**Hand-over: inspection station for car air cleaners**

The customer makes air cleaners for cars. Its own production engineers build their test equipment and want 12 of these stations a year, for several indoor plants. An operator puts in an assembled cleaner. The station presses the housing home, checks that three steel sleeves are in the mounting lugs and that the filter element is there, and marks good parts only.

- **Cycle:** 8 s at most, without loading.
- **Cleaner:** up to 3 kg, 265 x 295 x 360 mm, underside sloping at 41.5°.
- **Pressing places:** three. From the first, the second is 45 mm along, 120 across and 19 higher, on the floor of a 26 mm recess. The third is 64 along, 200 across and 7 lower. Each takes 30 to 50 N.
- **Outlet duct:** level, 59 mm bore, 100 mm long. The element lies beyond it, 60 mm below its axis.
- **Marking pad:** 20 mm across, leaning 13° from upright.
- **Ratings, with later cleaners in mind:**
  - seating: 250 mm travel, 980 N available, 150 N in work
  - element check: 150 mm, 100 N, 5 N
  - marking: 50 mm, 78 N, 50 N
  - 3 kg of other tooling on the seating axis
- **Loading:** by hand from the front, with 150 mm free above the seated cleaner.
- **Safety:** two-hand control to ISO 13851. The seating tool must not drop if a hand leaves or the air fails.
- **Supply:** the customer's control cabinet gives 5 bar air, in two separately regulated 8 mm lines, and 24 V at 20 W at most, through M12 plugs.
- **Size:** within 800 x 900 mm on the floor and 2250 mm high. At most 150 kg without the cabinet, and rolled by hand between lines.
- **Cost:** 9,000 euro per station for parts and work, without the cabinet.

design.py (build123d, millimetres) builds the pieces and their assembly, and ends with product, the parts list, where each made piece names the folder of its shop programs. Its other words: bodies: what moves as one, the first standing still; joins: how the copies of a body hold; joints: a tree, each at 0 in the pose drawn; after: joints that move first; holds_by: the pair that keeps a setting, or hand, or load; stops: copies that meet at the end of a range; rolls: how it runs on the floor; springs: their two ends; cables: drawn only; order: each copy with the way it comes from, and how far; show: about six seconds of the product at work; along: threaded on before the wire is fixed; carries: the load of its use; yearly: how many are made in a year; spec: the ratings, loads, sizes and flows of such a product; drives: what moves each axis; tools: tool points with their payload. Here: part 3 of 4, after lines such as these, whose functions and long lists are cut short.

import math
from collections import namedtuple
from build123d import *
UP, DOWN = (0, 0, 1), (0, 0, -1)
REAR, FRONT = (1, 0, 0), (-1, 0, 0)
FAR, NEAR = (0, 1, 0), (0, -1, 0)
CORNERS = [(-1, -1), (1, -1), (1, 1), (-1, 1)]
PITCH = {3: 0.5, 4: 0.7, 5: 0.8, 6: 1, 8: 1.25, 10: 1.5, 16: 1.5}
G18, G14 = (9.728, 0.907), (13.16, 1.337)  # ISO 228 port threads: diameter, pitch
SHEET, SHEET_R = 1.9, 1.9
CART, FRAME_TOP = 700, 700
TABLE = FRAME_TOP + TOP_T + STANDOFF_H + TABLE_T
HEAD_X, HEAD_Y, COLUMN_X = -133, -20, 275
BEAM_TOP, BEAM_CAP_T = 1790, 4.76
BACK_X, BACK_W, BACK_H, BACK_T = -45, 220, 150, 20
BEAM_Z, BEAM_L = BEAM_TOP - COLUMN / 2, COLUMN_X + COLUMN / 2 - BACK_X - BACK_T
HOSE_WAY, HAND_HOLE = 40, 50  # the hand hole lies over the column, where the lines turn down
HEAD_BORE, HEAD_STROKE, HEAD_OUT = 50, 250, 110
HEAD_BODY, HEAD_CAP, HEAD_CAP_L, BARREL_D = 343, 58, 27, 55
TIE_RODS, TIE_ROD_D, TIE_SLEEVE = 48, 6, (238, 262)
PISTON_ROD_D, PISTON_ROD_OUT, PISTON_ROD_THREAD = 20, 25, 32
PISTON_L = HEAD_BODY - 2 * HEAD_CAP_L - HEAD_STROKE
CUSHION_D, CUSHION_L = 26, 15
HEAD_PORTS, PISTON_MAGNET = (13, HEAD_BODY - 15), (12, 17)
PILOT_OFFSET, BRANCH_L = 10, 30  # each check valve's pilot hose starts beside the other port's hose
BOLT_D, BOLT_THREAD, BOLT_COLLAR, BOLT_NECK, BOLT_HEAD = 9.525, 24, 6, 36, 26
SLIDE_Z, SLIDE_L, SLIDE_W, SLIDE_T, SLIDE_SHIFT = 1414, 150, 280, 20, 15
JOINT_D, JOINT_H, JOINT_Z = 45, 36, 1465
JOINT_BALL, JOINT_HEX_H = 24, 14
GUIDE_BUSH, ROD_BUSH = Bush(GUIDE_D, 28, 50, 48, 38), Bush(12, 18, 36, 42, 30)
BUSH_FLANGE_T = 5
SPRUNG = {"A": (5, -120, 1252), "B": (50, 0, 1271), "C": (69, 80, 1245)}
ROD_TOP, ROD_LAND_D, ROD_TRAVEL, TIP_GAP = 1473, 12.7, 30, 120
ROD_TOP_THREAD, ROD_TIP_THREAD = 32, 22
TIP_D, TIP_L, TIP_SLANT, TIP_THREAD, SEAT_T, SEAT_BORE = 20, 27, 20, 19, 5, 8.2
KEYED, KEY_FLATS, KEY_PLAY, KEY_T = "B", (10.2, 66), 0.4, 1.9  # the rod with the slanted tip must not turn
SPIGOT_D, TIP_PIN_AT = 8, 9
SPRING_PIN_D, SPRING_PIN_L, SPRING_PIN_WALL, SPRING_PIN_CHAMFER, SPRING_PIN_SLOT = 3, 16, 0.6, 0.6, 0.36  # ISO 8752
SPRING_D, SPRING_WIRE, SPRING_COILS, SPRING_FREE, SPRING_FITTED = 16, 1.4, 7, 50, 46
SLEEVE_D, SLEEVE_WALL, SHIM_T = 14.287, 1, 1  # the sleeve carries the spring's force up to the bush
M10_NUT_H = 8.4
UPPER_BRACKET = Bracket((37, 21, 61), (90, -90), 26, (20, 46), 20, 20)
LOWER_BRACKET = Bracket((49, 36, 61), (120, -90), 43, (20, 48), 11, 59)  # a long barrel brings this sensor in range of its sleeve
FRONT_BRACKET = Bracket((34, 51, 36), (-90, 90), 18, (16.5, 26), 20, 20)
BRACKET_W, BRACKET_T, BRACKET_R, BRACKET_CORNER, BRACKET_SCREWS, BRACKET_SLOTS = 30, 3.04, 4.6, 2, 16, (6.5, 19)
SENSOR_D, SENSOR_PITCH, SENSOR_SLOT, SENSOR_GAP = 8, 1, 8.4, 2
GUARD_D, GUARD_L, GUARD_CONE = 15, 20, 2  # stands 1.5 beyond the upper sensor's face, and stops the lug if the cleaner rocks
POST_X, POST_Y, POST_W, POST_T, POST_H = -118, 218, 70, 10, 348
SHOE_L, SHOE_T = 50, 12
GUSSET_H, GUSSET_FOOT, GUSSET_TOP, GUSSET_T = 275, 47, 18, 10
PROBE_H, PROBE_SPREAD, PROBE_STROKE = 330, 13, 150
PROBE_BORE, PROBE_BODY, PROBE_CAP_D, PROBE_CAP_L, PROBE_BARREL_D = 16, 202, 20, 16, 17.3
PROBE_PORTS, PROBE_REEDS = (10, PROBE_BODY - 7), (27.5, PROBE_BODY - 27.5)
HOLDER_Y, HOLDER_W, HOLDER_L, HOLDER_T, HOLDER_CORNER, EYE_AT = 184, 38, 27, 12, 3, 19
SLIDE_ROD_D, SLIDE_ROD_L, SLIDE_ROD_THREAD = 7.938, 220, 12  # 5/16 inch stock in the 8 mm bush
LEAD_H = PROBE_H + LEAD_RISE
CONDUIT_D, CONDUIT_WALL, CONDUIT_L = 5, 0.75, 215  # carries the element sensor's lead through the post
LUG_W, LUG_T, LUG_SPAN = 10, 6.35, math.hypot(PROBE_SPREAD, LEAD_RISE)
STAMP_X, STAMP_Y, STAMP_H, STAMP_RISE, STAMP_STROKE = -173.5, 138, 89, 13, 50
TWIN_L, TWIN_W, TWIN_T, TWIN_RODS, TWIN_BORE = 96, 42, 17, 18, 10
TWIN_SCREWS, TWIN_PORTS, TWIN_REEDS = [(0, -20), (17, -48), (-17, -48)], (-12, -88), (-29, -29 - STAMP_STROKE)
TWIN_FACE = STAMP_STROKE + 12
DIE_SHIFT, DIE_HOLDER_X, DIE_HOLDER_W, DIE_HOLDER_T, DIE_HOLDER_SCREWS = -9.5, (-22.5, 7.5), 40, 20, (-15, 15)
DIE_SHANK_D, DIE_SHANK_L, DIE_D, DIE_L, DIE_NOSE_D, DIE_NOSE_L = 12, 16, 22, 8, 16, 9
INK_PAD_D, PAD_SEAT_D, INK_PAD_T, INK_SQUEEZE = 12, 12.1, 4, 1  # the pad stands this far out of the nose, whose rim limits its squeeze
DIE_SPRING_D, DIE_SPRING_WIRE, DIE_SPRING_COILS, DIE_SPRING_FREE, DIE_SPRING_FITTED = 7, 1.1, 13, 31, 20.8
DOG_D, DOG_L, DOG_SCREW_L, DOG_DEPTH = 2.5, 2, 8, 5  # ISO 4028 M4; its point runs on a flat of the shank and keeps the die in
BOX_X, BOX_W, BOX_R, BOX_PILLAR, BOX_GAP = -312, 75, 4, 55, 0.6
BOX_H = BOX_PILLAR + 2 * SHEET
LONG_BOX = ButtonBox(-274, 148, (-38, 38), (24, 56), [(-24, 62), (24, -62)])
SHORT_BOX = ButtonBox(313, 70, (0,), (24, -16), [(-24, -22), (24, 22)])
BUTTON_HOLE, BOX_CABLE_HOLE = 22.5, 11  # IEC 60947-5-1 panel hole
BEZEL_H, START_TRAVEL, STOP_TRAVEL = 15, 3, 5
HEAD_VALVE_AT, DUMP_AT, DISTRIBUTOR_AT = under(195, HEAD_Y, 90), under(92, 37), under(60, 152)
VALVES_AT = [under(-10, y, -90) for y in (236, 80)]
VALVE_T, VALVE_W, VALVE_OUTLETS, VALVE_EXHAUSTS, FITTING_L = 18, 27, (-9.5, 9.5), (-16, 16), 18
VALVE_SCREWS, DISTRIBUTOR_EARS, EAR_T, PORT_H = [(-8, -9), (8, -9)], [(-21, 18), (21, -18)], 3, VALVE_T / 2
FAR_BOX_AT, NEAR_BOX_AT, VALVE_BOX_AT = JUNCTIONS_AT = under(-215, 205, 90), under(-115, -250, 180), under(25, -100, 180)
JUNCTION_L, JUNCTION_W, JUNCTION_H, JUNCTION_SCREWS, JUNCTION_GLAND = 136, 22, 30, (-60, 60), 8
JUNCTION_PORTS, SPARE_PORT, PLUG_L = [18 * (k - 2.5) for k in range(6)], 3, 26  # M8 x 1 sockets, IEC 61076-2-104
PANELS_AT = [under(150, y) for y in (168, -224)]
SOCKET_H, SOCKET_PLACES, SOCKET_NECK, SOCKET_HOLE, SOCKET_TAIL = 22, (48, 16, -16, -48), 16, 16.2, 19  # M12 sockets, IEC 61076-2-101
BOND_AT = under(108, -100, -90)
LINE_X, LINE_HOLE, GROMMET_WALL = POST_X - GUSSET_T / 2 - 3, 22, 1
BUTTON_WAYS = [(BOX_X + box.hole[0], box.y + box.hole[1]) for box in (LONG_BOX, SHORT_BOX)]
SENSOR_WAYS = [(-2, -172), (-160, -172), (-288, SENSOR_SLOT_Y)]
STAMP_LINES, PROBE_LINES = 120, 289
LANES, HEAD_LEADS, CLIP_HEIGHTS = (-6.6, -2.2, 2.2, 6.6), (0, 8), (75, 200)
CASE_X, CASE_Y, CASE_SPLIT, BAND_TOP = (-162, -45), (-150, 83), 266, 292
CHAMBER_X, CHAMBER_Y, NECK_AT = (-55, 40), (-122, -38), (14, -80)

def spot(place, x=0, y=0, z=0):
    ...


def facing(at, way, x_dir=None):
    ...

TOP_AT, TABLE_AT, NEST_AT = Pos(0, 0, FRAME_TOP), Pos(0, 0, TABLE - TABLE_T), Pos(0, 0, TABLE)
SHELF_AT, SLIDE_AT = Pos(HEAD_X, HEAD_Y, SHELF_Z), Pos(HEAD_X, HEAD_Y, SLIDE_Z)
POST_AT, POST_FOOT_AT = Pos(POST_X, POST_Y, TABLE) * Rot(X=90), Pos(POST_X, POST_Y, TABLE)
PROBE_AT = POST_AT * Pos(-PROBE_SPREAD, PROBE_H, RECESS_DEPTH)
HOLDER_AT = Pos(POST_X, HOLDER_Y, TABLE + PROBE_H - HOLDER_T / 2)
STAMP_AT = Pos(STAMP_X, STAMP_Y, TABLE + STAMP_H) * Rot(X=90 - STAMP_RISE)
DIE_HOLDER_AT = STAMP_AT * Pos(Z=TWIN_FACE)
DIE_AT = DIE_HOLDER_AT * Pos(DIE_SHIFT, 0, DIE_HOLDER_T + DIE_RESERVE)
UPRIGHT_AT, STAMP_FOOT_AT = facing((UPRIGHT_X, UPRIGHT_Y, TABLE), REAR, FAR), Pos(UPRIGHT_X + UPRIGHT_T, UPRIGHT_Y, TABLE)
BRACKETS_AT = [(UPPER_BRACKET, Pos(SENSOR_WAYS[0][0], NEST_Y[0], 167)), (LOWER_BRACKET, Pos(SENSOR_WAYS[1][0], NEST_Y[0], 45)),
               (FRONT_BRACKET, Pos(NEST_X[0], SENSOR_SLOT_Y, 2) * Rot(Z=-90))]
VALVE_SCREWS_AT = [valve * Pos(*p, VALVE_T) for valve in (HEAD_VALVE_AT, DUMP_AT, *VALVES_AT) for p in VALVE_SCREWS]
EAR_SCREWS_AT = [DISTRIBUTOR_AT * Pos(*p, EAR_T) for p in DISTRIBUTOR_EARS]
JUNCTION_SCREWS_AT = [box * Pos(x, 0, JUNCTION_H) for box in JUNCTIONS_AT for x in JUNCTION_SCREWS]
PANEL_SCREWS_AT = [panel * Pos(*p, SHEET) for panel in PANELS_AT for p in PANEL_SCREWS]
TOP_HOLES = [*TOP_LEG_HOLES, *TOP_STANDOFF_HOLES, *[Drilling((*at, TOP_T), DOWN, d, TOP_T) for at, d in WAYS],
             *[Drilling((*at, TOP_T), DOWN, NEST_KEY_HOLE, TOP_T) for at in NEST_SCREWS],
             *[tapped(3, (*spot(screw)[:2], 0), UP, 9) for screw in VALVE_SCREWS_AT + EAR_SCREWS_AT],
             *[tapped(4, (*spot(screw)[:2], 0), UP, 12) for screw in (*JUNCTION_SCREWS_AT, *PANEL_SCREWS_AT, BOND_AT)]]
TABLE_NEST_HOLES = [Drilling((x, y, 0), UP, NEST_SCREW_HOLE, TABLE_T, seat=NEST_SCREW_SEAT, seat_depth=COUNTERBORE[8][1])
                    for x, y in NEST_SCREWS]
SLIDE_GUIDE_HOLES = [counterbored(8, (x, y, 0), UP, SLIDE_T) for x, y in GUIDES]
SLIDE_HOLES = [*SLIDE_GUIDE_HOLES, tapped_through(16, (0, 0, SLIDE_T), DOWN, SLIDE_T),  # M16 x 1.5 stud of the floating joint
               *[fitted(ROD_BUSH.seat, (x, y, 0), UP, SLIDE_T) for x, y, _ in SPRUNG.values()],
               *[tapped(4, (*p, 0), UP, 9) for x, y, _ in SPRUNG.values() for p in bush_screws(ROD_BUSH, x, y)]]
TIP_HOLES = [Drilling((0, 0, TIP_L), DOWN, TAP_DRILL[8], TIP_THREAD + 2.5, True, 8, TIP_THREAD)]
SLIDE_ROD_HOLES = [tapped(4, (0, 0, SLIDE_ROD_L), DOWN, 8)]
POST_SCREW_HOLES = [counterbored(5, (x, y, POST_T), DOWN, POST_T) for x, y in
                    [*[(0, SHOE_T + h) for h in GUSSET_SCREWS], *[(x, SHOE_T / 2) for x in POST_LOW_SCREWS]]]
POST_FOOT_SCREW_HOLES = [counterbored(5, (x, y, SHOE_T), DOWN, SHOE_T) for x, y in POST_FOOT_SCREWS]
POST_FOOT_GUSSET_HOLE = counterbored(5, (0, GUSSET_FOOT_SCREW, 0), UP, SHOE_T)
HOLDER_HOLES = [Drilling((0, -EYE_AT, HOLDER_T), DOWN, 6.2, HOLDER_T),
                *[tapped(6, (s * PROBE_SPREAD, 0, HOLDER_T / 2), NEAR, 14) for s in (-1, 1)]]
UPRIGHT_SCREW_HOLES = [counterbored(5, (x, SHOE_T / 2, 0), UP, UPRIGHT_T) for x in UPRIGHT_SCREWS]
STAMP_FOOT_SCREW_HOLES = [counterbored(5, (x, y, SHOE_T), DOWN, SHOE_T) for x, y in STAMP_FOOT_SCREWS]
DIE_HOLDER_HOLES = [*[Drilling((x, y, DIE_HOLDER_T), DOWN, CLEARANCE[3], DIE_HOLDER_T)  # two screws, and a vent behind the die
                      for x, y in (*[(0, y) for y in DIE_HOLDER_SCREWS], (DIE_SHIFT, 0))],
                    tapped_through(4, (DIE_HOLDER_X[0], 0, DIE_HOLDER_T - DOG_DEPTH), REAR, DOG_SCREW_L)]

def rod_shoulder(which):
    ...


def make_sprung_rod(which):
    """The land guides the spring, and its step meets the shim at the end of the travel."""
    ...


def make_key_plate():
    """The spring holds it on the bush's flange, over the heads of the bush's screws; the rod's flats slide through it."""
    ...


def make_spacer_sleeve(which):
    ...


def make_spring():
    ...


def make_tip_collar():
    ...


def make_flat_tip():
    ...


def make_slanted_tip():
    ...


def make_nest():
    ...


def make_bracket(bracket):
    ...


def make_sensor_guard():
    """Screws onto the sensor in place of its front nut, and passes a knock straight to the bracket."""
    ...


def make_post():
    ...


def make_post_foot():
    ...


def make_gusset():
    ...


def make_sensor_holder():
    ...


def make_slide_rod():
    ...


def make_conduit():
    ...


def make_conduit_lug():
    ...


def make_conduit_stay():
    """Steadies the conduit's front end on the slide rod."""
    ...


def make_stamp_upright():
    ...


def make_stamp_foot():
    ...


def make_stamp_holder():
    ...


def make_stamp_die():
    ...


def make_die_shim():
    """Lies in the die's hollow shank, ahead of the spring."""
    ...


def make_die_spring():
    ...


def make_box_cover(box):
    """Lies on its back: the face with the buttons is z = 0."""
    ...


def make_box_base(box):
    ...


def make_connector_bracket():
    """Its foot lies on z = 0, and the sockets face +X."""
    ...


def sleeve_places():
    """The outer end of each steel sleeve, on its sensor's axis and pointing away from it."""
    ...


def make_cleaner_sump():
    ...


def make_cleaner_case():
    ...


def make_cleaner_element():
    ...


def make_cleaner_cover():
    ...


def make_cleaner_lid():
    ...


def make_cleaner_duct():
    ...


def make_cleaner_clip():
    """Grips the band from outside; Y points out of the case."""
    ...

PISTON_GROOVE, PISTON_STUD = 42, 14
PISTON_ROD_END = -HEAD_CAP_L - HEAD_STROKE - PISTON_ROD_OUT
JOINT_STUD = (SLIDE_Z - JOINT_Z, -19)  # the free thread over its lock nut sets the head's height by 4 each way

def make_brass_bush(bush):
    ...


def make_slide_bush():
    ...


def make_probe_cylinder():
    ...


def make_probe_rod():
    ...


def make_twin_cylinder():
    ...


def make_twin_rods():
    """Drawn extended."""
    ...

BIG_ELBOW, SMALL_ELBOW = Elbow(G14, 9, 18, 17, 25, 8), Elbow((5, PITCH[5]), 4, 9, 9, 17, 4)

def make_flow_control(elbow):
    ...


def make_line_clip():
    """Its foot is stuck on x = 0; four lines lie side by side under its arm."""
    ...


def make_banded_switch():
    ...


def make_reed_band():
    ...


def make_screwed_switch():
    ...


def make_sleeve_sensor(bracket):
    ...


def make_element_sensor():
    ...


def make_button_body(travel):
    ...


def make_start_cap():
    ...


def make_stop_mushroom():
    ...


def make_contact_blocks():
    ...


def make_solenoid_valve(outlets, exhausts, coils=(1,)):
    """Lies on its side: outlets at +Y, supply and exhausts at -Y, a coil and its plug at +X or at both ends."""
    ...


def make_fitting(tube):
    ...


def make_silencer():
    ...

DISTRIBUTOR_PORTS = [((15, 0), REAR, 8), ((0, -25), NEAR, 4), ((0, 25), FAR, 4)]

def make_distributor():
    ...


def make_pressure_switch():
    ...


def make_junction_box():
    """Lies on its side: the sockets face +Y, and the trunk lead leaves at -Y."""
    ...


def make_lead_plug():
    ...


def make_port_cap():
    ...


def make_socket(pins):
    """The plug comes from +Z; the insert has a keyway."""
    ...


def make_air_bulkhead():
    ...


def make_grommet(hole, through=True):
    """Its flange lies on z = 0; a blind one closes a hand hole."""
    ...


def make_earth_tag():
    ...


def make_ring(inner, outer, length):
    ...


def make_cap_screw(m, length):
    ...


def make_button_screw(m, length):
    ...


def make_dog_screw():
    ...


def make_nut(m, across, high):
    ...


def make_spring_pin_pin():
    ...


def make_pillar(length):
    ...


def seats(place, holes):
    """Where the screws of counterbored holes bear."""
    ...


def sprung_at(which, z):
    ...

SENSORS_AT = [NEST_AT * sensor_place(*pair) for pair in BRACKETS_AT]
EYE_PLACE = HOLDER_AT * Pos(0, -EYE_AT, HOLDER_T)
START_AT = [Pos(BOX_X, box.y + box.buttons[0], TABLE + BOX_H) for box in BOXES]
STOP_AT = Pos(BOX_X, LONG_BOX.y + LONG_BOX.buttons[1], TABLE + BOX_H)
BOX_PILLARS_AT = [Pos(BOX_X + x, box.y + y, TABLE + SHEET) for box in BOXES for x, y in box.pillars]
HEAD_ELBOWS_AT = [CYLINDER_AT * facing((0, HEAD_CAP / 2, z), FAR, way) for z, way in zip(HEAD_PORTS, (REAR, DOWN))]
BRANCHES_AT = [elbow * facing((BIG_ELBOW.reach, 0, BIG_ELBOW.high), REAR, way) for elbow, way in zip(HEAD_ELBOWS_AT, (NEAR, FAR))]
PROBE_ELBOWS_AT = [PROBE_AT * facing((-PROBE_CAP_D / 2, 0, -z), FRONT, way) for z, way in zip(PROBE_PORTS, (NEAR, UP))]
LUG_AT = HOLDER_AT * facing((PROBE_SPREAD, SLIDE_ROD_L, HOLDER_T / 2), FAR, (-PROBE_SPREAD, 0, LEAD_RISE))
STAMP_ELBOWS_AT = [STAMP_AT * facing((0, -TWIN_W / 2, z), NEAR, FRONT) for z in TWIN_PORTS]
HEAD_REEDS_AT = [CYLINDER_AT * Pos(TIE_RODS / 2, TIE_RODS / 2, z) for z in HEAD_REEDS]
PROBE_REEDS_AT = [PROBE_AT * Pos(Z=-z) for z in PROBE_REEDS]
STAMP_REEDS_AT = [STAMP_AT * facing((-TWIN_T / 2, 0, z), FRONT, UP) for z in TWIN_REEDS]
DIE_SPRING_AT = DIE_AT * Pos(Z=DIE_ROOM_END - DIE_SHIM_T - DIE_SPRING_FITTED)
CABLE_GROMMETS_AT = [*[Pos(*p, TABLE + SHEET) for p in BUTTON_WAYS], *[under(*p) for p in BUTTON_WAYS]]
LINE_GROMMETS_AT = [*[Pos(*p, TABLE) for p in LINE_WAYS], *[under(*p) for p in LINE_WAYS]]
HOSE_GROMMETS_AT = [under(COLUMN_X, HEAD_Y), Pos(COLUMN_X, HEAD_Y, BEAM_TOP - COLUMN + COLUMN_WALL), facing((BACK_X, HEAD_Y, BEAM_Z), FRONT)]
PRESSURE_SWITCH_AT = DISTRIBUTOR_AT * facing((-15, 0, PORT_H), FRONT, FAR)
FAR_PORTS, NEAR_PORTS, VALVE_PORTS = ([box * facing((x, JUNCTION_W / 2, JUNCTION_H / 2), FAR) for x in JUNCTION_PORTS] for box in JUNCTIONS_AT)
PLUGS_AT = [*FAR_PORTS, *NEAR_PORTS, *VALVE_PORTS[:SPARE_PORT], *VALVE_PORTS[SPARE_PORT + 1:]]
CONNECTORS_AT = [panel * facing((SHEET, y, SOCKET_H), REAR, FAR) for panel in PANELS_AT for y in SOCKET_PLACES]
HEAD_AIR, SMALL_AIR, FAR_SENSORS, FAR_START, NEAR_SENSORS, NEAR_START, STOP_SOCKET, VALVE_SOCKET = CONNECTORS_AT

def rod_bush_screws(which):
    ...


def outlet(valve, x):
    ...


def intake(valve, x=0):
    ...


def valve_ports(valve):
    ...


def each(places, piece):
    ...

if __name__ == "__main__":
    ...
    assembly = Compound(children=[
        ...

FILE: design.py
        *each(seats(SLIDE_AT, SLIDE_GUIDE_HOLES), make_cap_screw(8, 20)),  # Guide rod screw
        *each([sprung_at(k, SLIDE_Z) for k in SPRUNG], make_brass_bush(ROD_BUSH)),  # Rod bush
        *each(rod_bush_screws("AC"), make_button_screw(4, 10)),  # Rod bush screw
        *each(rod_bush_screws(KEYED), make_cap_screw(4, 10)),  # Key screw
        sprung_at(KEYED, SLIDE_Z - BUSH_FLANGE_T - KEY_T) * make_key_plate(),  # Key plate-1
        sprung_at("A", rod_shoulder("A")) * make_sprung_rod("A"),  # Sprung rod A-1
        sprung_at("B", rod_shoulder("B")) * make_sprung_rod("B"),  # Sprung rod B-1
        sprung_at("C", rod_shoulder("C")) * make_sprung_rod("C"),  # Sprung rod C-1
        sprung_at("A", rod_shoulder("A") + SPRING_FITTED + SHIM_T) * make_spacer_sleeve("A"),  # Spacer sleeve A-1
        sprung_at("B", rod_shoulder("B") + SPRING_FITTED + SHIM_T) * make_spacer_sleeve("B"),  # Spacer sleeve B-1
        sprung_at("C", rod_shoulder("C") + SPRING_FITTED + SHIM_T) * make_spacer_sleeve("C"),  # Spacer sleeve C-1
        *each([sprung_at(k, rod_shoulder(k) + SPRING_FITTED) for k in SPRUNG], make_ring(ROD_BUSH.bore + 0.05, SPRING_D, SHIM_T)),  # Shim
        *each([sprung_at(k, rod_shoulder(k)) for k in SPRUNG], make_spring()),  # Spring
        *each([sprung_at(k, rod_shoulder(k) - SEAT_T) for k in SPRUNG], make_tip_collar()),  # Tip collar
        *each([sprung_at(k, SPRUNG[k][2]) for k in "AC"], make_flat_tip()),  # Flat tip
        sprung_at("B", SPRUNG["B"][2]) * make_slanted_tip(),  # Slanted tip-1
        sprung_at(KEYED, rod_shoulder(KEYED)) * facing((SPRING_PIN_L / 2, 0, -SEAT_T - TIP_PIN_AT), REAR, FAR) * make_spring_pin_pin(),  # Tip pin-1
        *each([sprung_at(k, SLIDE_Z - BUSH_FLANGE_T + ROD_BUSH.length + n * M10_NUT_H) for n in (0, 1) for k in SPRUNG], make_nut(10, 16, M10_NUT_H)),  # Rod nut

        NEST_AT * make_nest(),  # Nest-1
        *each(seats(TABLE_AT, TABLE_NEST_HOLES), make_cap_screw(8, 25)),  # Nest screw
        NEST_AT * BRACKETS_AT[0][1] * make_bracket(UPPER_BRACKET),  # Upper bracket-1
        NEST_AT * BRACKETS_AT[1][1] * make_bracket(LOWER_BRACKET),  # Lower bracket-1
        NEST_AT * BRACKETS_AT[2][1] * make_bracket(FRONT_BRACKET),  # Front bracket-1
        *each([NEST_AT * place * facing((s * BRACKET_SCREWS / 2, -BRACKET_T, BRACKET_SLOTS[0]), NEAR) for _, place in BRACKETS_AT for s in (-1, 1)], make_cap_screw(5, 14)),  # Bracket screw
        *each(SENSORS_AT[::2], make_sleeve_sensor(UPPER_BRACKET)),  # Inductive sensor
        SENSORS_AT[1] * make_sleeve_sensor(LOWER_BRACKET),  # Long inductive sensor-1
        *each([sensor * Pos(Z=z) * Rot(Z=30) for z, sensors in ((-BRACKET_T / 2 - 4, SENSORS_AT), (BRACKET_T / 2, SENSORS_AT[1:])) for sensor in sensors], make_nut(SENSOR_D, 13, 4)),  # Sensor nut
        SENSORS_AT[0] * Pos(Z=BRACKET_T / 2) * make_sensor_guard(),  # Sensor guard-1

        POST_AT * make_post(),  # Post-1
        POST_FOOT_AT * make_post_foot(),  # Post foot-1
        POST_FOOT_AT * facing((-GUSSET_T / 2, 0, SHOE_T), REAR, FAR) * make_gusset(),  # Gusset-1
        *each(seats(POST_AT, POST_SCREW_HOLES) + seats(POST_FOOT_AT, [POST_FOOT_GUSSET_HOLE]), make_cap_screw(5, 16)),  # Post screw
        *each(seats(POST_FOOT_AT, POST_FOOT_SCREW_HOLES) + seats(STAMP_FOOT_AT, STAMP_FOOT_SCREW_HOLES), make_cap_screw(5, 16)),  # Foot screw
        PROBE_AT * make_probe_cylinder(),  # Side cylinder body-1
        PROBE_AT * make_probe_rod(),  # Side cylinder rod-1
        POST_AT * Pos(-PROBE_SPREAD, PROBE_H, POST_T) * make_nut(16, 24, 8),  # Nose nut-1
        HOLDER_AT * facing((-PROBE_SPREAD, 0, HOLDER_T / 2), FAR, REAR) * make_nut(6, 10, 3),  # Holder nut-1
        POST_AT * Pos(PROBE_SPREAD, PROBE_H, POST_T) * make_slide_bush(),  # Slide bush-1
        HOLDER_AT * facing((PROBE_SPREAD, 0, HOLDER_T / 2), FAR, UP) * make_slide_rod(),  # Slide rod-1
        LUG_AT * make_conduit_lug(),  # Conduit lug-1
        LUG_AT * Pos(LUG_SPAN, 0, LUG_T - CONDUIT_L) * make_conduit(),  # Conduit-1
        LUG_AT * Pos(Z=LUG_T - CONDUIT_L) * make_conduit_stay(),  # Conduit stay-1
        LUG_AT * Pos(Z=LUG_T) * make_button_screw(4, 12),  # Lug screw-1
        *each([POST_FOOT_AT * Pos(-GUSSET_T / 2, 0, h) for h in CLIP_HEIGHTS], make_line_clip()),  # Line clip
        HOLDER_AT * make_sensor_holder(),  # Sensor holder-1
        EYE_PLACE * make_element_sensor(),  # Element sensor-1
        EYE_PLACE * Pos(Z=-HOLDER_T - 3) * make_nut(6, 10, 3),  # Element sensor nut-1
        *each(PROBE_REEDS_AT, make_banded_switch()),  # Side reed switch
        *each(PROBE_REEDS_AT, make_reed_band()),  # Reed band
        *each(PROBE_ELBOWS_AT + STAMP_ELBOWS_AT, make_flow_control(SMALL_ELBOW)),  # Small flow control

        UPRIGHT_AT * make_stamp_upright(),  # Stamp upright-1
        STAMP_FOOT_AT * make_stamp_foot(),  # Stamp foot-1
        *each(seats(UPRIGHT_AT, UPRIGHT_SCREW_HOLES), make_cap_screw(5, 16)),  # Upright screw
        STAMP_AT * make_twin_cylinder(),  # Stamp cylinder body-1
        STAMP_AT * make_twin_rods(),  # Stamp cylinder rods-1
        *each([STAMP_AT * facing((3.5 - TWIN_T / 2, y, z), FRONT) for y, z in TWIN_SCREWS], make_cap_screw(3, 20)),  # Stamp cylinder screw
        DIE_HOLDER_AT * make_stamp_holder(),  # Stamp holder-1
        *each([DIE_HOLDER_AT * Pos(0, y, DIE_HOLDER_T) for y in DIE_HOLDER_SCREWS], make_button_screw(3, 30)),  # Stamp holder screw
        DIE_AT * Rot(Z=90) * make_stamp_die(),  # Stamp die-1
        DIE_SPRING_AT * make_die_spring(),  # Die spring-1
        DIE_SPRING_AT * Pos(Z=DIE_SPRING_FITTED) * make_die_shim(),  # Die shim-1
        DIE_AT * Pos(Z=DIE_L + DIE_NOSE_L + INK_SQUEEZE - INK_PAD_T) * make_ring(0, INK_PAD_D, INK_PAD_T),  # Stamp pad-1

        DIE_HOLDER_AT * facing(DIE_HOLDER_HOLES[-1].at, FRONT) * make_dog_screw(),  # Die set screw-1
        *each(STAMP_REEDS_AT, make_screwed_switch()),  # Stamp reed switch
        *each([reed * Pos(Z=3) for reed in STAMP_REEDS_AT], make_button_screw(3, 8)),  # Reed screw

        Pos(BOX_X, LONG_BOX.y, TABLE) * make_box_base(LONG_BOX),  # Long box base-1
        Pos(BOX_X, SHORT_BOX.y, TABLE) * make_box_base(SHORT_BOX),  # Short box base-1
        Pos(BOX_X, LONG_BOX.y, TABLE + BOX_H) * Rot(Y=180) * make_box_cover(LONG_BOX),  # Long box cover-1
        Pos(BOX_X, SHORT_BOX.y, TABLE + BOX_H) * Rot(Y=180) * make_box_cover(SHORT_BOX),  # Short box cover-1
        *each(CABLE_GROMMETS_AT, make_grommet(BOX_CABLE_HOLE)),  # Cable grommet
        *each(LINE_GROMMETS_AT, make_grommet(LINE_HOLE)),  # Line grommet
        *each(HOSE_GROMMETS_AT, make_grommet(HOSE_WAY)),  # Hose grommet
        Pos(COLUMN_X, HEAD_Y, BEAM_TOP) * make_grommet(HAND_HOLE, through=False),  # Hand hole plug-1
        *each(BOX_PILLARS_AT, make_pillar(BOX_PILLAR)),  # Box pillar
        *each([pillar * Pos(Z=BOX_PILLAR + SHEET) for pillar in BOX_PILLARS_AT], make_button_screw(4, 8)),  # Box screw
        *each(START_AT, make_button_body(START_TRAVEL)),  # Start button body
        *each(START_AT, make_start_cap()),  # Start button cap
        *each([button * Pos(Z=-SHEET - 5) for button in START_AT], make_nut(22, 27, 5)),  # Start button nut
        *each(START_AT, make_contact_blocks()),  # Start button contacts
        STOP_AT * make_button_body(STOP_TRAVEL),  # Emergency stop body-1
        STOP_AT * make_stop_mushroom(),  # Emergency stop head-1
        STOP_AT * Pos(Z=-SHEET - 5) * make_nut(22, 27, 5),  # Emergency stop nut-1
        STOP_AT * make_contact_blocks(),  # Emergency stop contacts-1

        HEAD_VALVE_AT * make_solenoid_valve(VALVE_OUTLETS, VALVE_EXHAUSTS, (-1, 1)),  # Head valve-1
        DUMP_AT * make_solenoid_valve((0,), VALVE_EXHAUSTS[:1]),  # Dump valve-1
        *each(VALVES_AT, make_solenoid_valve(VALVE_OUTLETS, VALVE_EXHAUSTS)),  # Solenoid valve
        *each(VALVE_SCREWS_AT, make_cap_screw(3, 25)),  # Valve screw
        *each([*valve_ports(HEAD_VALVE_AT), intake(DUMP_AT), outlet(DUMP_AT, 0)], make_fitting(8)),  # Large fitting
        *each(valve_ports(VALVES_AT[0]) + valve_ports(VALVES_AT[1]), make_fitting(4)),  # Small fitting
        *each([*[intake(valve, x) for valve in (HEAD_VALVE_AT, *VALVES_AT) for x in VALVE_EXHAUSTS], intake(DUMP_AT, VALVE_EXHAUSTS[0])], make_silencer()),  # Silencer
        DISTRIBUTOR_AT * make_distributor(),  # Air distributor-1
        *each(EAR_SCREWS_AT, make_button_screw(3, 10)),  # Distributor screw
        PRESSURE_SWITCH_AT * make_pressure_switch(),  # Pressure switch-1
        *each(JUNCTIONS_AT, make_junction_box()),  # Junction box
        *each(JUNCTION_SCREWS_AT, make_cap_screw(4, 40)),  # Junction screw
        *each(PLUGS_AT, make_lead_plug()),  # Lead plug
        VALVE_PORTS[SPARE_PORT] * make_port_cap(),  # Port cap-1
        *each(PANELS_AT, make_connector_bracket()),  # Connector bracket
        *each(PANEL_SCREWS_AT, make_button_screw(4, 10)),  # Connector bracket screw
        *each([HEAD_AIR, SMALL_AIR], make_air_bulkhead()),  # Air bulkhead
        *each([FAR_SENSORS, NEAR_SENSORS], make_socket(8)),  # Sensor socket
        *each([FAR_START, NEAR_START], make_socket(5)),  # Start socket
        STOP_SOCKET * make_socket(4),  # Stop socket-1
        VALVE_SOCKET * make_socket(12),  # Valve socket-1
        *each([connector * Pos(Z=-SHEET - 3) for connector in CONNECTORS_AT], make_nut(SOCKET_NECK, 19, 3)),  # Panel nut
        BOND_AT * make_ring(4.3, 8, 0.5),  # Earth washer-1
        BOND_AT * Pos(Z=0.5) * make_earth_tag(),  # Earth tag-1
        BOND_AT * Pos(Z=1.3) * make_button_screw(4, 10),  # Earth screw-1

        NEST_AT * make_cleaner_sump(),  # Cleaner sump-1
        NEST_AT * make_cleaner_case(),  # Cleaner case-1
        NEST_AT * make_cleaner_element(),  # Cleaner element-1
        NEST_AT * make_cleaner_cover(),  # Cleaner cover-1
        NEST_AT * make_cleaner_lid(),  # Cleaner chamber cover-1
        NEST_AT * Pos(*NECK_AT) * make_cleaner_duct(),  # Cleaner intake duct-1
        *each([NEST_AT * Pos(x, y, CASE_SPLIT) * Rot(Z=a) for x, y, a in ((-135, -160, 180), (-172, -95, 90), (-172, 22, 90))], make_cleaner_clip()),  # Cleaner clip
        *each([NEST_AT * place for place in sleeve_places()], make_ring(7, 12, 12)),  # Cleaner sleeve
    ])


# Parts list

PAINTED, ANODISED, BRIGHT, MOULDING = "#9d9d9d paint", "#a2a2a2 anodised aluminium", "stainless steel", "#979797 plastic"
STEEL, ALUMINIUM, STAINLESS, SHEET_STEEL = "mild steel S235", "aluminium 6061-T6", "stainless steel 303", "steel DC01"
SHAFT_STEEL = "hardened shaft steel"


def made(material, finish, *names, **more):
    return {name: {"folder": name.lower().replace(" ", "_"), "material": material, "finish": finish, **more} for name in names}


def standard(size, *names):
    return {name: {"bought": size} for name in names}


def bought(unit, material, finish, grams, *threads, **more):
    return {"bought": unit, "material": material, "finish": finish, "grams": grams,
            **({"threads": list(threads)} if threads else {}), **more}


def thread(male, size, z0, z1, place=Pos()):
    d, pitch = size if isinstance(size, tuple) else (size, PITCH[size])
    return {"male": male, "d": d, "pitch": pitch, "from": spot(place, z=z0), "to": spot(place, z=z1)}


def taps(holes):
    return [thread(False, hole.thread, 0, hole.length, facing(hole.at, hole.way)) for hole in holes if hole.thread]


def tie_threads(z0, z1):
    return [thread(False, 6, z0, z1, Pos(i * TIE_RODS / 2, j * TIE_RODS / 2)) for i, j in CORNERS]


def valve_threads(outlets, exhausts):
    return [thread(False, G18, 0, 8, facing((x, side * VALVE_W / 2, PORT_H), (0, -side, 0)))
            for side, xs in ((1, outlets), (-1, (0, *exhausts))) for x in xs]


def sleeve_sensor(bracket, grams):
    return bought(f"inductive proximity sensor M8 x 1 x {bracket.tail + bracket.nose}, 4 mm, 24 V 10 mA PNP", "stainless steel", BRIGHT, grams,
                  thread(True, M8_FINE, 4 - bracket.tail, bracket.nose - 1))


def socket(kind):
    return bought(f"circular connector M12 {kind}, panel, front mount", "brass", "nickel", 21, thread(True, SOCKET_NECK, 0, -15))


def rod_threads(which):
    length = ROD_TOP - rod_shoulder(which)
    top = thread(True, 10, length - ROD_TOP_THREAD + 2.5, length)
    return [top] if which == KEYED else [top, thread(True, 8, -ROD_TIP_THREAD, -2.5)]


CASTOR = "swivel castor, top plate 82 x 82, 75 x 32 polyurethane, 100 kg"
LOCKING_CASTOR = "swivel castor with pedal lock for wheel and swivel, top plate 82 x 82, 75 x 32 polyurethane, 100 kg, pedal reach 110 at most"
HEAD_CYLINDER = "tie-rod air cylinder 50 x 250, magnetic piston, cushioned, 980 N at 5 bar"
SIDE_CYLINDER = "round air cylinder 16 x 150, magnetic piston, 100 N at 5 bar"
TWIN_CYLINDER = "twin-rod air cylinder 10 x 50, magnetic piston, 78 N at 5 bar"
FLOATING_JOINT = "floating joint M16 x 1.5, 2 mm offset, 5200 N"
START_BUTTON = "industrial push button 22 mm, momentary with return spring, raised, 1 NO + 1 NC, lit 24 V"
STOP_BUTTON = "emergency stop button 22 mm, 40 mm head, latching, 2 NC"
CLEANER = "car air cleaner under test"
M8_FINE, M14_FINE, M22_FINE = (SENSOR_D, SENSOR_PITCH), (PISTON_STUD, 1.5), (22, 1.5)

PIECES = {
    **made(STEEL, PAINTED, "Leg", "Rail", "Leg plug", "Castor pad", "Column foot", "Column", "Beam", "Beam cap", "Back plate"),
    **made(ALUMINIUM, ANODISED, "Cart top", threads=taps(TOP_HOLES)),
    **made(ALUMINIUM, ANODISED, "Tooling plate", "Shelf", "Cheek", "Post", "Post foot", "Gusset",
           "Stamp upright", "Stamp foot", "Stamp holder", "Conduit lug", "Conduit stay"),
    **made(ALUMINIUM, ANODISED, "Moving plate", threads=taps(SLIDE_HOLES)),
    **made(ALUMINIUM, ANODISED, "Sensor holder", threads=taps(HOLDER_HOLES)),
    **made("free-cutting steel 11SMnPb30", "zinc steel", "Standoff"),
    **made("alloy steel 42CrMo4", "zinc steel", "Cylinder bolt", threads=[thread(True, 6, 8, BOLT_THREAD)]),
    **made(SHAFT_STEEL, "chrome", "Guide rod"),
    **made(STAINLESS, BRIGHT, "Tip collar", "Stamp die", "Die shim"),
    **made(SHAFT_STEEL, "chrome", "Slide rod", threads=[thread(True, 6, -SLIDE_ROD_THREAD, 0), *taps(SLIDE_ROD_HOLES)]),
    **{name: piece for k in SPRUNG for name, piece in made(SHAFT_STEEL, "chrome", f"Sprung rod {k}", threads=rod_threads(k)).items()},
    **made("stainless steel 304", BRIGHT, *[f"Spacer sleeve {k}" for k in SPRUNG], "Key plate", "Conduit"),
    **made("acetal (POM)", "#cfcfcf plastic", "Sensor guard", threads=[thread(False, M8_FINE, 0, GUARD_L)]),
    **made("spring steel", "spring steel", "Spring", "Die spring"),
    **made("acetal (POM)", "#cfcfcf plastic", "Flat tip", threads=taps(TIP_HOLES)),
    **made("acetal (POM)", "#cfcfcf plastic", "Slanted tip"),
    **made("PA6", "#9d9d9d plastic", "Nest"),
    **made("steel C45", "zinc steel", "Upper bracket", "Lower bracket", "Front bracket"),
    **made(SHEET_STEEL, "zinc steel", "Connector bracket"),
    **made(SHEET_STEEL, PAINTED, "Long box base", "Short box base", "Long box cover", "Short box cover"),

    **standard("ISO4762 M10x25", "Column screw"),
    **standard("ISO4762 M8x25", "Cart top screw", "Nest screw"),
    **standard("ISO4762 M8x20", "Tooling plate screw", "Guide rod screw"),
    **standard("ISO4762 M5x25", "Back plate screw", "Cheek screw"),
    **standard("ISO4762 M5x16", "Post screw", "Foot screw", "Upright screw"),
    **standard("ISO4762 M5x14", "Bracket screw"),
    **standard("ISO4762 M4x40", "Junction screw"),
    **standard("ISO4762 M4x10", "Key screw"),
    **standard("ISO4762 M3x25", "Valve screw"),
    **standard("ISO4762 M3x20", "Stamp cylinder screw"),
    **standard("ISO7380 M6x12", "Castor screw"),
    **standard("ISO7380 M4x12", "Lug screw"),
    **standard("ISO7380 M4x10", "Guide bush screw", "Rod bush screw", "Connector bracket screw", "Earth screw"),
    **standard("ISO7380 M4x8", "Box screw"),
    **standard("ISO7380 M3x30", "Stamp holder screw"),
    **standard("ISO7380 M3x10", "Distributor screw"),
    **standard("ISO7380 M3x8", "Reed screw"),
    **standard("ISO4026 M3x4", "Reed set screw"),
    **standard("ISO2338 8x24", "Large dowel"),
    **standard("ISO2338 6x20", "Small dowel", "Shelf dowel"),
    **standard("ISO4035 M16x1.5", "Joint nut", "Nose nut"),
    **standard("ISO4032 M10", "Rod nut"),
    **standard("ISO4035 M8x1", "Sensor nut"),
    **standard("ISO4035 M6", "Holder nut", "Element sensor nut"),
    "Panel nut": bought("panel nut M16 x 1.5, 19 across flats", "brass", "nickel", 2.8, thread(False, SOCKET_NECK, 0, 3)),
    "Die set screw": bought("set screw with dog point ISO 4028 M4 x 8", "steel", "blackened steel", 0.5,
                            thread(True, 4, 0, DOG_L - DOG_SCREW_L)),
    "Column washer": bought("thick washer DIN 7349, 10.5 x 25 x 4", "steel", "zinc steel", 12.7),
    # It lies between the tag and a spot of the cart top that is masked from anodising
    "Earth washer": bought("toothed lock washer DIN 6798 A, M4", "spring steel", "zinc steel", 0.2),
    "Tip pin": bought("slotted spring pin ISO 8752 3 x 16, heavy duty, 6.32 kN", "spring steel", "oiled spring steel", 0.528,
                      flexible=True),
    "Line clip": bought("self-adhesive flat cable clip 22 x 16", "PA6", "#9d9d9d plastic", 1),
    "Cable grommet": bought("flanged rubber grommet for an 11 mm hole, 9 mm bore", "rubber EPDM", "black rubber", 0.5),
    "Line grommet": bought("flanged rubber grommet for a 22 mm hole, 20 mm bore", "rubber EPDM", "black rubber", 1),
    "Hose grommet": bought("flanged rubber grommet for a 40 mm hole, 38 mm bore", "rubber EPDM", "black rubber", 2),
    "Hand hole plug": bought("rubber blanking plug for a 50 mm hole", "rubber EPDM", "#9d9d9d plastic", 6),
    "Shim": bought("shim ring 12 x 16 x 1", "spring steel", BRIGHT, 0.7),
    "Stamp pad": bought("pre-inked microporous stamp face 12 x 4", "foam rubber", "black rubber", 0.2),
    "Box pillar": bought("male-female hexagon standoff M4 x 55 + 8", "brass", "nickel", 18, thread(True, 4, 0, -8),
                         thread(False, 4, BOX_PILLAR, BOX_PILLAR - 10)),

    "Castor plate": bought(CASTOR, "zinc steel", "zinc steel", 190),
    "Castor fork": bought(CASTOR, "zinc steel", "zinc steel", 240),
    "Castor wheel": bought(CASTOR, "polyurethane on nylon", "#a8a8a8 plastic", 120),
    "Locking castor plate": bought(LOCKING_CASTOR, "zinc steel", "zinc steel", 190),
    "Locking castor fork": bought(LOCKING_CASTOR, "zinc steel", "zinc steel", 340),
    "Locking castor wheel": bought(LOCKING_CASTOR, "polyurethane on nylon", "#a8a8a8 plastic", 120),
    "Guide bush": bought("flanged self-lubricating brass bush 20 x 28 x 50", "brass", "brass", 165),
    "Rod bush": bought("flanged self-lubricating brass bush 12 x 18 x 36", "brass", "brass", 85),
    "Slide bush": bought("flanged sintered bush 8 x 12 x 20, flange 16 x 2", "sintered bronze", "bronze", 10),

    "Head cylinder front cap": bought(HEAD_CYLINDER, "aluminium", ANODISED, 215,
                                      thread(False, G14, 0, 11, facing((0, HEAD_CAP / 2, HEAD_PORTS[0]), NEAR)),
                                      *tie_threads(0, 14), *tie_threads(HEAD_CAP_L, HEAD_CAP_L - 10)),
    "Head cylinder rear cap": bought(HEAD_CYLINDER, "aluminium", ANODISED, 220,
                                     thread(False, G14, 0, 11, facing((0, HEAD_CAP / 2, HEAD_PORTS[1]), NEAR)),
                                     *tie_threads(HEAD_BODY - HEAD_CAP_L, HEAD_BODY - HEAD_CAP_L + 10)),
    "Head cylinder barrel": bought(HEAD_CYLINDER, "aluminium", "anodised aluminium", 320),
    "Tie rod": bought(HEAD_CYLINDER, "steel", "zinc steel", 75, thread(True, 6, HEAD_CAP_L, HEAD_CAP_L - 10),
                      thread(True, 6, HEAD_BODY - HEAD_CAP_L, HEAD_BODY - HEAD_CAP_L + 10)),
    "Piston rod bush": bought(HEAD_CYLINDER, "sintered bronze", "bronze", 14),
    "Piston rod seal": bought(HEAD_CYLINDER, "rubber NBR", "black rubber", 2),
    "Piston": bought(HEAD_CYLINDER, "aluminium", "aluminium", 180, thread(False, M14_FINE, 0, PISTON_L + CUSHION_L)),
    "Piston rod": bought(HEAD_CYLINDER, "chromed steel C45", "chrome", 860,
                         thread(True, 16, PISTON_ROD_END, PISTON_ROD_END - PISTON_ROD_THREAD),
                         thread(True, M14_FINE, 0, PISTON_L + CUSHION_L)),
    "Piston seal": bought(HEAD_CYLINDER, "rubber NBR", "black rubber", 3),
    "Piston magnet": bought(HEAD_CYLINDER, "ferrite", "dark grey plastic", 9),
    "Piston wear ring": bought(HEAD_CYLINDER, "acetal (POM)", "white plastic", 6),
    "Floating joint case": bought(FLOATING_JOINT, "steel", "nickel", 420, thread(False, 16, JOINT_H + JOINT_HEX_H, JOINT_H - 12)),
    "Floating joint stud": bought(FLOATING_JOINT, "steel", "nickel", 135, thread(True, 16, *JOINT_STUD)),
    "Side cylinder body": bought(SIDE_CYLINDER, "stainless steel 304 and aluminium", "aluminium", 110, thread(True, 16, 0, 16),
                                 *[thread(False, 5, 0, 5, facing((-PROBE_CAP_D / 2, 0, -z), REAR)) for z in PROBE_PORTS]),
    "Side cylinder rod": bought(SIDE_CYLINDER, "stainless steel", "chrome", 56, thread(True, 6, 23, 39)),
    "Stamp cylinder body": bought(TWIN_CYLINDER, "aluminium", "anodised aluminium", 150,
                                  *[thread(False, 5, 0, 5, facing((0, -TWIN_W / 2, z), FAR)) for z in TWIN_PORTS],
                                  *[thread(False, 3, 0, 7, facing((-TWIN_T / 2, 0, z), REAR)) for z in TWIN_REEDS]),
    "Stamp cylinder rods": bought(TWIN_CYLINDER, "stainless steel", "chrome", 85,
                                  *[thread(False, 3, TWIN_FACE, TWIN_FACE - 10, Pos(Y=y)) for y in DIE_HOLDER_SCREWS]),

    "Head check valve": bought("pilot check valve with flow control and bleed button, G1/4, 8 mm tube, 4 mm pilot, 1 to 10 bar", "brass",
                               "nickel", 55, thread(True, G14, 0, -BIG_ELBOW.depth)),
    "Small flow control": bought("meter-out flow control, swivelling elbow M5, 4 mm tube", "brass", "nickel", 8,
                                 thread(True, 5, 0, -SMALL_ELBOW.depth)),
    "Solenoid valve": bought("pneumatic solenoid valve 5/2, G1/8, 24 V DC 3 W, plug with diode", "aluminium", "aluminium", 121,
                             *valve_threads(VALVE_OUTLETS, VALVE_EXHAUSTS)),
    "Head valve": bought("pneumatic solenoid valve 5/3, exhaust centre, direct acting, G1/8, 2 x 24 V DC 5 W, plugs with diode",
                         "aluminium", "aluminium", 185, *valve_threads(VALVE_OUTLETS, VALVE_EXHAUSTS)),
    "Dump valve": bought("pneumatic solenoid valve 3/2 with spool switch, direct acting, G1/8, 24 V DC 4 W, plug with diode, vents at rest",
                         "aluminium", "aluminium", 110, *valve_threads((0,), VALVE_EXHAUSTS[:1])),
    "Large fitting": bought("push-in pneumatic fitting G1/8, 8 mm tube", "brass", "nickel", 12, thread(True, G18, 0, -6)),
    "Small fitting": bought("push-in pneumatic fitting G1/8, 4 mm tube", "brass", "nickel", 10, thread(True, G18, 0, -6)),
    "Pilot branch": bought("plug-in Y fitting, 8 mm stem, 8 and 4 mm tube", "PBT-GF30", "#9d9d9d plastic", 8),
    "Silencer": bought("sintered exhaust silencer G1/8", "sintered bronze", "bronze", 9, thread(True, G18, 0, -6)),
    "Air distributor": bought("air distributor block, push-in 8 and 2 x 4 mm, G1/8 tap", "aluminium", "aluminium", 65,
                              thread(False, G18, 0, 8, facing((-15, 0, PORT_H), REAR))),
    "Air bulkhead": bought("push-in bulkhead union M16 x 1.5, 8 mm tube", "brass", "nickel", 28, thread(True, SOCKET_NECK, 0, -12)),
    "Pressure switch": bought("pressure switch G1/8, 4 bar, 24 V 0.5 A", "brass", "brass", 35, thread(True, G18, 0, -6)),

    "Head reed switch": bought("reed switch 24 V 0.1 A on a tie-rod bracket", "zinc", "#8c8c8c plastic", 12,
                               thread(False, 3, 7, TIE_ROD_D / 2, facing((0, 0, 0), FAR))),
    "Side reed switch": bought("reed switch 24 V 0.1 A for round cylinders", "PA6", "#8c8c8c plastic", 3),
    "Reed band": bought("band clip for a 16 mm cylinder", "stainless steel 304", BRIGHT, 1, flexible=True),
    "Stamp reed switch": bought("reed switch 24 V 0.1 A, screwed", "PA6", "black plastic", 3),
    "Inductive sensor": sleeve_sensor(UPPER_BRACKET, 12),
    "Long inductive sensor": sleeve_sensor(LOWER_BRACKET, 20),
    "Element sensor": bought("diffuse photoelectric sensor M6, 70 mm, 24 V 15 mA PNP", "stainless steel", BRIGHT, 6,
                             thread(True, 6, 0, -HOLDER_T - 5)),
    "Start button body": bought(START_BUTTON, "PA6", "#c4c4c4 plastic", 12, thread(True, M22_FINE, -1, -12)),
    "Start button cap": bought(START_BUTTON, "PC", "#b4b4b4 plastic", 4),
    "Start button nut": bought(START_BUTTON, "PA6", "grey plastic", 2, thread(False, M22_FINE, 0, 5)),
    "Start button contacts": bought(START_BUTTON, "PA6", "grey plastic", 30),
    "Emergency stop body": bought(STOP_BUTTON, "PA6", "#c4c4c4 plastic", 14, thread(True, M22_FINE, -1, -12)),
    "Emergency stop head": bought(STOP_BUTTON, "PA6", "#8c8c8c plastic", 14),
    "Emergency stop nut": bought(STOP_BUTTON, "PA6", "grey plastic", 2, thread(False, M22_FINE, 0, 5)),
    "Emergency stop contacts": bought(STOP_BUTTON, "PA6", "grey plastic", 28),
    "Junction box": bought("passive junction box, 6 sockets M8 with lamps, 24 V 2 A, eight-core trunk lead, IP67", "PBT-GF30", "grey plastic", 95,
                           *[thread(False, M8_FINE, 0, 7, facing((x, JUNCTION_W / 2, JUNCTION_H / 2), NEAR)) for x in JUNCTION_PORTS]),
    "Lead plug": bought("moulded cable plug M8 A, 3 pins, straight, 60 V, 3 A", "PA6", "black plastic", 5, thread(True, M8_FINE, 0, -6)),
    "Port cap": bought("blanking cap M8 x 1", "PA6", "black plastic", 0.6, thread(True, M8_FINE, 0, -5)),
    "Stop socket": socket("D, 4 pins, 4 A"),
    "Start socket": socket("A, 5 pins, 4 A"),
    "Sensor socket": socket("A, 8 pins, 2 A"),
    "Valve socket": socket("A, 12 pins, 1.5 A"),
    "Earth tag": bought("ring terminal M4, 1.5 mm2", "copper", "tin", 1),

    # The customer's workpiece: it is neither bought nor made for the station
    "Cleaner sump": bought(CLEANER, "PP", MOULDING, 230, prop=True),
    "Cleaner case": bought(CLEANER, "PP", MOULDING, 720, prop=True),
    "Cleaner element": bought(CLEANER, "paper", "#e4d9a8 plastic", 220, prop=True),
    "Cleaner cover": bought(CLEANER, "PP", MOULDING, 620, prop=True),
    "Cleaner chamber cover": bought(CLEANER, "PP", "#a8a8a8 plastic", 160, prop=True),
    "Cleaner intake duct": bought(CLEANER, "rubber EPDM", "#8a8a8a plastic", 28, prop=True),
    "Cleaner clip": bought(CLEANER, "spring steel", "zinc steel", 14, prop=True),
    "Cleaner sleeve": bought(CLEANER, "steel", "zinc steel", 7, prop=True),
}


# Hoses and leads

HOSE, LEAD = "#b9bec4 plastic", "#8f8f8f plastic"
AIR_Z, WIRE_Z, SOCKET_Z = (FRAME_TOP - h for h in (PORT_H, JUNCTION_H / 2, SOCKET_H))
MID_Z, LOW_Z, LOWEST_Z, PROBE_Z = FRAME_TOP - 21, FRAME_TOP - 29, FRAME_TOP - 35, TABLE + PROBE_H


def stations(body, d, corners):
    """The ends of a run and of its bends, each bend of 3.4 diameters' radius."""
    points = [Vector(p) for p in corners]
    ways = [(b - a).normalized() for a, b in zip(points, points[1:])]
    marks = [(points[0], ways[0])]
    for corner, before, after in zip(points[1:], ways, ways[1:]):
        back = max(3.4 * d * math.tan(math.radians(before.get_angle(after)) / 2), d)
        marks += [(corner - before * back, before), (corner + after * back, after)]
    return [[body, [round(v, 2) for v in at], [round(v, 3) for v in way]] for at, way in [*marks, (points[-1], ways[-1])]]


def route(start, *moves):
    """Corners from a start; each move names the coordinates that change."""
    corners = [tuple(start)]
    for move in moves:
        corners.append(tuple(move.get(k, v) for k, v in zip("xyz", corners[-1])) if isinstance(move, dict) else tuple(move))
    return corners


def line(d, finish, start, *moves):
    return {"d": d, "finish": finish, "through": stations("frame", d, route(start, *moves))}


def mouth(fitting):
    return spot(fitting, z=FITTING_L - 2)


def elbow_mouth(place, elbow, out=0):
    return spot(place, elbow.reach + out - 2, 0, elbow.high)


def down_the_column(x, y, z):
    return {"x": COLUMN_X + x, "y": HEAD_Y + y}, {"z": z}


def down_the_gusset(lane, drop):
    return (LINE_X, POST_Y + 3.5 + 4.5 * lane, PROBE_Z - drop), {"z": TABLE + 18 + 5 * lane}, {"y": PROBE_LINES + LANES[lane]}


def distributor_port(k):
    return spot(DISTRIBUTOR_AT, *DISTRIBUTOR_PORTS[k][0], PORT_H)


def coil(valve, side=1):
    return spot(valve, 55 * side, 38, PORT_H)


def trunk(box, out=0):
    return spot(box, 0, -JUNCTION_W / 2 - JUNCTION_GLAND - out, JUNCTION_H / 2)


def behind(connector, out=0):
    return spot(connector, z=-SOCKET_TAIL - out)


def to_plug(port, out):
    """The last corner, on the plug's axis, and the plug's tail."""
    return spot(port, z=PLUG_L + out), spot(port, z=PLUG_L)


def pilot_port(elbow, out=0):
    return spot(elbow, -PILOT_OFFSET, -16 - out, BIG_ELBOW.high)


RETRACT, EXTEND = VALVE_OUTLETS  # the first feeds each cylinder's rod end
HOSES = [
    # The head's air, through the dump valve; the small cylinders' air, through the distributor
    line(8, HOSE, behind(HEAD_AIR, -2), {"x": spot(DUMP_AT)[0]}, spot(intake(DUMP_AT), z=FITTING_L + 8), mouth(intake(DUMP_AT))),
    line(8, HOSE, mouth(outlet(DUMP_AT, 0)), {"y": HEAD_Y}, mouth(intake(HEAD_VALVE_AT))),
    line(8, HOSE, behind(SMALL_AIR, -2), {"x": 120}, {"x": 88, "z": AIR_Z}, distributor_port(0)),
    *[line(4, HOSE, distributor_port(k), {"y": spot(valve)[1]}, mouth(intake(valve))) for k, valve in enumerate(VALVES_AT, 1)],
    # Head cylinder, through the beam and the column
    line(8, HOSE, spot(BRANCHES_AT[0], z=BRANCH_L - 2), {"x": BACK_X + 3}, (BACK_X - 27, HEAD_Y + RETRACT, BEAM_Z),
         *down_the_column(0, RETRACT, AIR_Z), mouth(outlet(HEAD_VALVE_AT, RETRACT))),
    line(8, HOSE, spot(BRANCHES_AT[1], z=BRANCH_L - 2), {"z": BEAM_Z - 25}, {"x": HEAD_X + 43}, (BACK_X - 14, HEAD_Y + EXTEND, BEAM_Z),
         *down_the_column(0, EXTEND, AIR_Z), mouth(outlet(HEAD_VALVE_AT, EXTEND))),
    # Pilots: the air that goes to one port opens the check valve on the other
    line(4, HOSE, spot(BRANCHES_AT[1], PILOT_OFFSET, 0, BRANCH_L - 2), pilot_port(HEAD_ELBOWS_AT[0])),
    line(4, HOSE, spot(BRANCHES_AT[0], PILOT_OFFSET, 0, BRANCH_L - 2), {"x": BACK_X - 19}, {"y": 42, "z": BEAM_Z - 35},
         {"x": pilot_port(HEAD_ELBOWS_AT[1], 16)[0], "z": BEAM_Z + 10}, {"z": 1940}, *[pilot_port(HEAD_ELBOWS_AT[1], out) for out in (16, 0)]),
    # Side probe
    *[line(4, HOSE, elbow_mouth(elbow, SMALL_ELBOW), *first, {"z": PROBE_Z - 35}, *down_the_gusset(lane, drop), {"z": AIR_Z},
           {"x": LINE_X + 28 + 8 * lane}, {"y": spot(outlet(VALVES_AT[0], x))[1]}, mouth(outlet(VALVES_AT[0], x)))
      for elbow, first, lane, drop, x in zip(PROBE_ELBOWS_AT, ([], [{"y": POST_Y + 17}]), (1, 0), (62, 80), (RETRACT, EXTEND))],
    # Stamp
    *[line(4, HOSE, elbow_mouth(elbow, SMALL_ELBOW), elbow_mouth(elbow, SMALL_ELBOW, out), {"y": STAMP_LINES + y, "z": TABLE + h},
           {"x": LINE_X}, {"z": AIR_Z},
           {"x": LINE_X + 24}, {"x": LINE_X + 60, "y": spot(outlet(VALVES_AT[1], x))[1]}, mouth(outlet(VALVES_AT[1], x)))
      for elbow, out, y, h, x in zip(STAMP_ELBOWS_AT, (17, 24), LANES[1::-1], (30, 20), (RETRACT, EXTEND))],
]

ROD_TAIL = HOLDER_Y + SLIDE_ROD_L + LUG_T
SENSOR_TAILS = [sensor * Pos(Z=-bracket.tail) for sensor, (bracket, _) in zip(SENSORS_AT, BRACKETS_AT)]
LEADS = [
    # Start buttons and emergency stop, each to a socket of its own
    line(4, LEAD, spot(START_AT[0], 5, 19, -25), {"y": LONG_BOX.y - 4}, {"x": BUTTON_WAYS[0][0] + 2.3, "y": LONG_BOX.y + 20},
         {"y": BUTTON_WAYS[0][1]}, {"z": LOW_Z}, {"x": 40}, behind(NEAR_START, 40), behind(NEAR_START)),
    line(4, LEAD, spot(STOP_AT, 7, 18, -30), {"x": BUTTON_WAYS[0][0] - 2.3}, {"z": LOWEST_Z}, {"x": 30}, behind(STOP_SOCKET, 50),
         behind(STOP_SOCKET)),
    line(4, LEAD, spot(START_AT[1], 9.8, SHORT_BOX.hole[1], -30), {"x": BUTTON_WAYS[1][0]}, {"z": LOWEST_Z}, {"x": 80},
         behind(FAR_START, 22), behind(FAR_START)),
    # Trunk leads of the three junction boxes, and the cart top's earth wire
    line(5, LEAD, trunk(FAR_BOX_AT), trunk(FAR_BOX_AT, 22), {"y": 250, "z": LOW_Z}, {"y": PROBE_LINES}, {"x": 60},
         behind(FAR_SENSORS, 30), behind(FAR_SENSORS)),
    line(5, LEAD, trunk(NEAR_BOX_AT), trunk(NEAR_BOX_AT, 20), {"x": 40}, behind(NEAR_SENSORS, 40), behind(NEAR_SENSORS)),
    line(5, LEAD, trunk(VALVE_BOX_AT), {"y": behind(VALVE_SOCKET)[1]}, {"x": 60}, behind(VALVE_SOCKET, 35), behind(VALVE_SOCKET)),
    line(2.5, "green-yellow plastic", spot(BOND_AT, 16, 0, 3), {"y": -150}, spot(VALVE_SOCKET, -3, -3, -SOCKET_TAIL - 23),
         spot(VALVE_SOCKET, -3, -3, -SOCKET_TAIL)),
    # Coils of the head valve, the dump valve, and the valves of stamp and side probe
    *[line(4, LEAD, coil(HEAD_VALVE_AT, side), {"x": 249}, {"y": y, "z": LOW_Z}, {"x": 160}, {"x": 120, "z": WIRE_Z},
           *to_plug(port, y - spot(port, z=PLUG_L)[1])) for side, y, port in zip((-1, 1), (-44, -36), VALVE_PORTS)],
    line(4, LEAD, coil(DUMP_AT), {"y": -15}, {"x": 125, "z": LOW_Z}, {"x": spot(VALVE_PORTS[2])[0]}, *to_plug(VALVE_PORTS[2], 10)),
    line(4, LEAD, coil(VALVES_AT[1]), {"x": -64}, {"y": -25, "z": WIRE_Z}, *to_plug(VALVE_PORTS[4], 38)),
    line(4, LEAD, coil(VALVES_AT[0]), {"x": -74}, {"y": 158, "z": MID_Z}, {"y": 20}, {"y": -40, "z": WIRE_Z}, *to_plug(VALVE_PORTS[5], 23)),
    # Pressure switch, and the dump valve's spool switch
    line(4, LEAD, spot(PRESSURE_SWITCH_AT, z=32), {"x": -85}, *to_plug(FAR_PORTS[2], 65)),
    line(3, LEAD, spot(DUMP_AT, -32, -11, PORT_H), {"y": 62}, {"x": 28, "z": LOW_Z}, {"x": spot(NEAR_PORTS[3])[0]}, {"y": -150},
         *to_plug(NEAR_PORTS[3], 20)),
    # Reed switches of head, side probe and stamp
    *[line(4, LEAD, spot(reed, -12.5, 7, end), {"z": BEAM_Z + z}, {"x": BACK_X - 50}, {"x": BACK_X - 12, "y": HEAD_Y},
           *down_the_column(z, 0, SOCKET_Z), {"y": y}, {"x": 0}, *to_plug(port, y - spot(port, z=PLUG_L)[1]))
      for reed, end, z, y, port in zip(HEAD_REEDS_AT, (12, -12), HEAD_LEADS, (-146, -152), NEAR_PORTS[2:0:-1])],
    *[line(4, LEAD, spot(reed, 0, -13, end), {"y": POST_Y + 49 + 5 * k}, {"z": PROBE_Z - 35 - 6 * k}, *down_the_gusset(2 + k, 89 + 12 * k),
           {"z": WIRE_Z}, {"x": LINE_X - 28 - 7 * k}, *to_plug(FAR_PORTS[4 + k], 24 - 7 * k))
      for k, (reed, end) in enumerate(zip(PROBE_REEDS_AT, (-11, 11)))],
    *[line(4, LEAD, spot(reed, 0, 8.5, 6), {"x": x}, {"y": STAMP_LINES + y, "z": TABLE + h}, {"x": LINE_X}, {"z": WIRE_Z}, *last)
      for reed, x, y, h, last in zip(STAMP_REEDS_AT, (-202, -211), LANES[3:1:-1], (55, 45),
                                     (to_plug(FAR_PORTS[1], 52), [{"x": LINE_X - 28}, *to_plug(FAR_PORTS[0], 24)]))],
    # Sleeve sensors: down the nest's face, and straight through both plates
    *[line(3, LEAD, spot(tail), spot(tail, z=-14), {"z": TABLE + high}, {"y": way[1], "z": TABLE + low}, {"z": WIRE_Z}, *last)
      for tail, way, high, low, last in zip(SENSOR_TAILS, SENSOR_WAYS, (165, 60), (115, 20),
                                            (to_plug(NEAR_PORTS[0], 41), to_plug(NEAR_PORTS[5], 0)[1:]))],
    line(3, LEAD, spot(SENSOR_TAILS[2]), {"x": SENSOR_WAYS[2][0]}, {"z": WIRE_Z}, *to_plug(NEAR_PORTS[4], 203)),
    # Element sensor: through the conduit, then in a loop that takes up the stroke
    {"d": 3, "finish": LEAD, "through": [
        *stations("side probe", 3, route(spot(EYE_PLACE, z=5), {"z": PROBE_Z + 21.5}, {"y": HOLDER_Y - 5},
                                         {"y": HOLDER_Y + 10, "z": TABLE + LEAD_H}, {"y": ROD_TAIL + 11}, {"z": PROBE_Z - 30})),
        *stations("frame", 3, route((LINE_X - 6, PROBE_LINES - 3, TABLE + 20), {"z": WIRE_Z}, *to_plug(FAR_PORTS[3], 46)))]},
]


# Joints and order of assembly

def copies(name, last, first=1):
    return [f"{name}-{k}" for k in range(first, last + 1)]


def put(names, way=UP, travel=40):
    return {"put": [names] if isinstance(names, str) else list(names), "from": way, "travel": travel}


def group(name, first, *steps):
    return {"group": name, "steps": [{"put": [first] if isinstance(first, str) else first}, *steps]}


def along(place, sense=1):
    return [round(sense * v, 5) for v in Plane(place).z_dir]


def slide(name, on, place, axis, travel):
    return {"name": name, "type": "slide", "on": on, "moves": name, "at": spot(place), "axis": axis, "range": travel}

def stops(joint, travel, first, second=None):
    return [{"joint": joint, "at": at, "between": pair} for at, pair in zip(travel, (first, second or first))]


HEAD_RANGE, PROBE_RANGE, STAMP_RANGE = [-HEAD_OUT, HEAD_STROKE - HEAD_OUT], [0, PROBE_STROKE], [-STAMP_STROKE, 0]
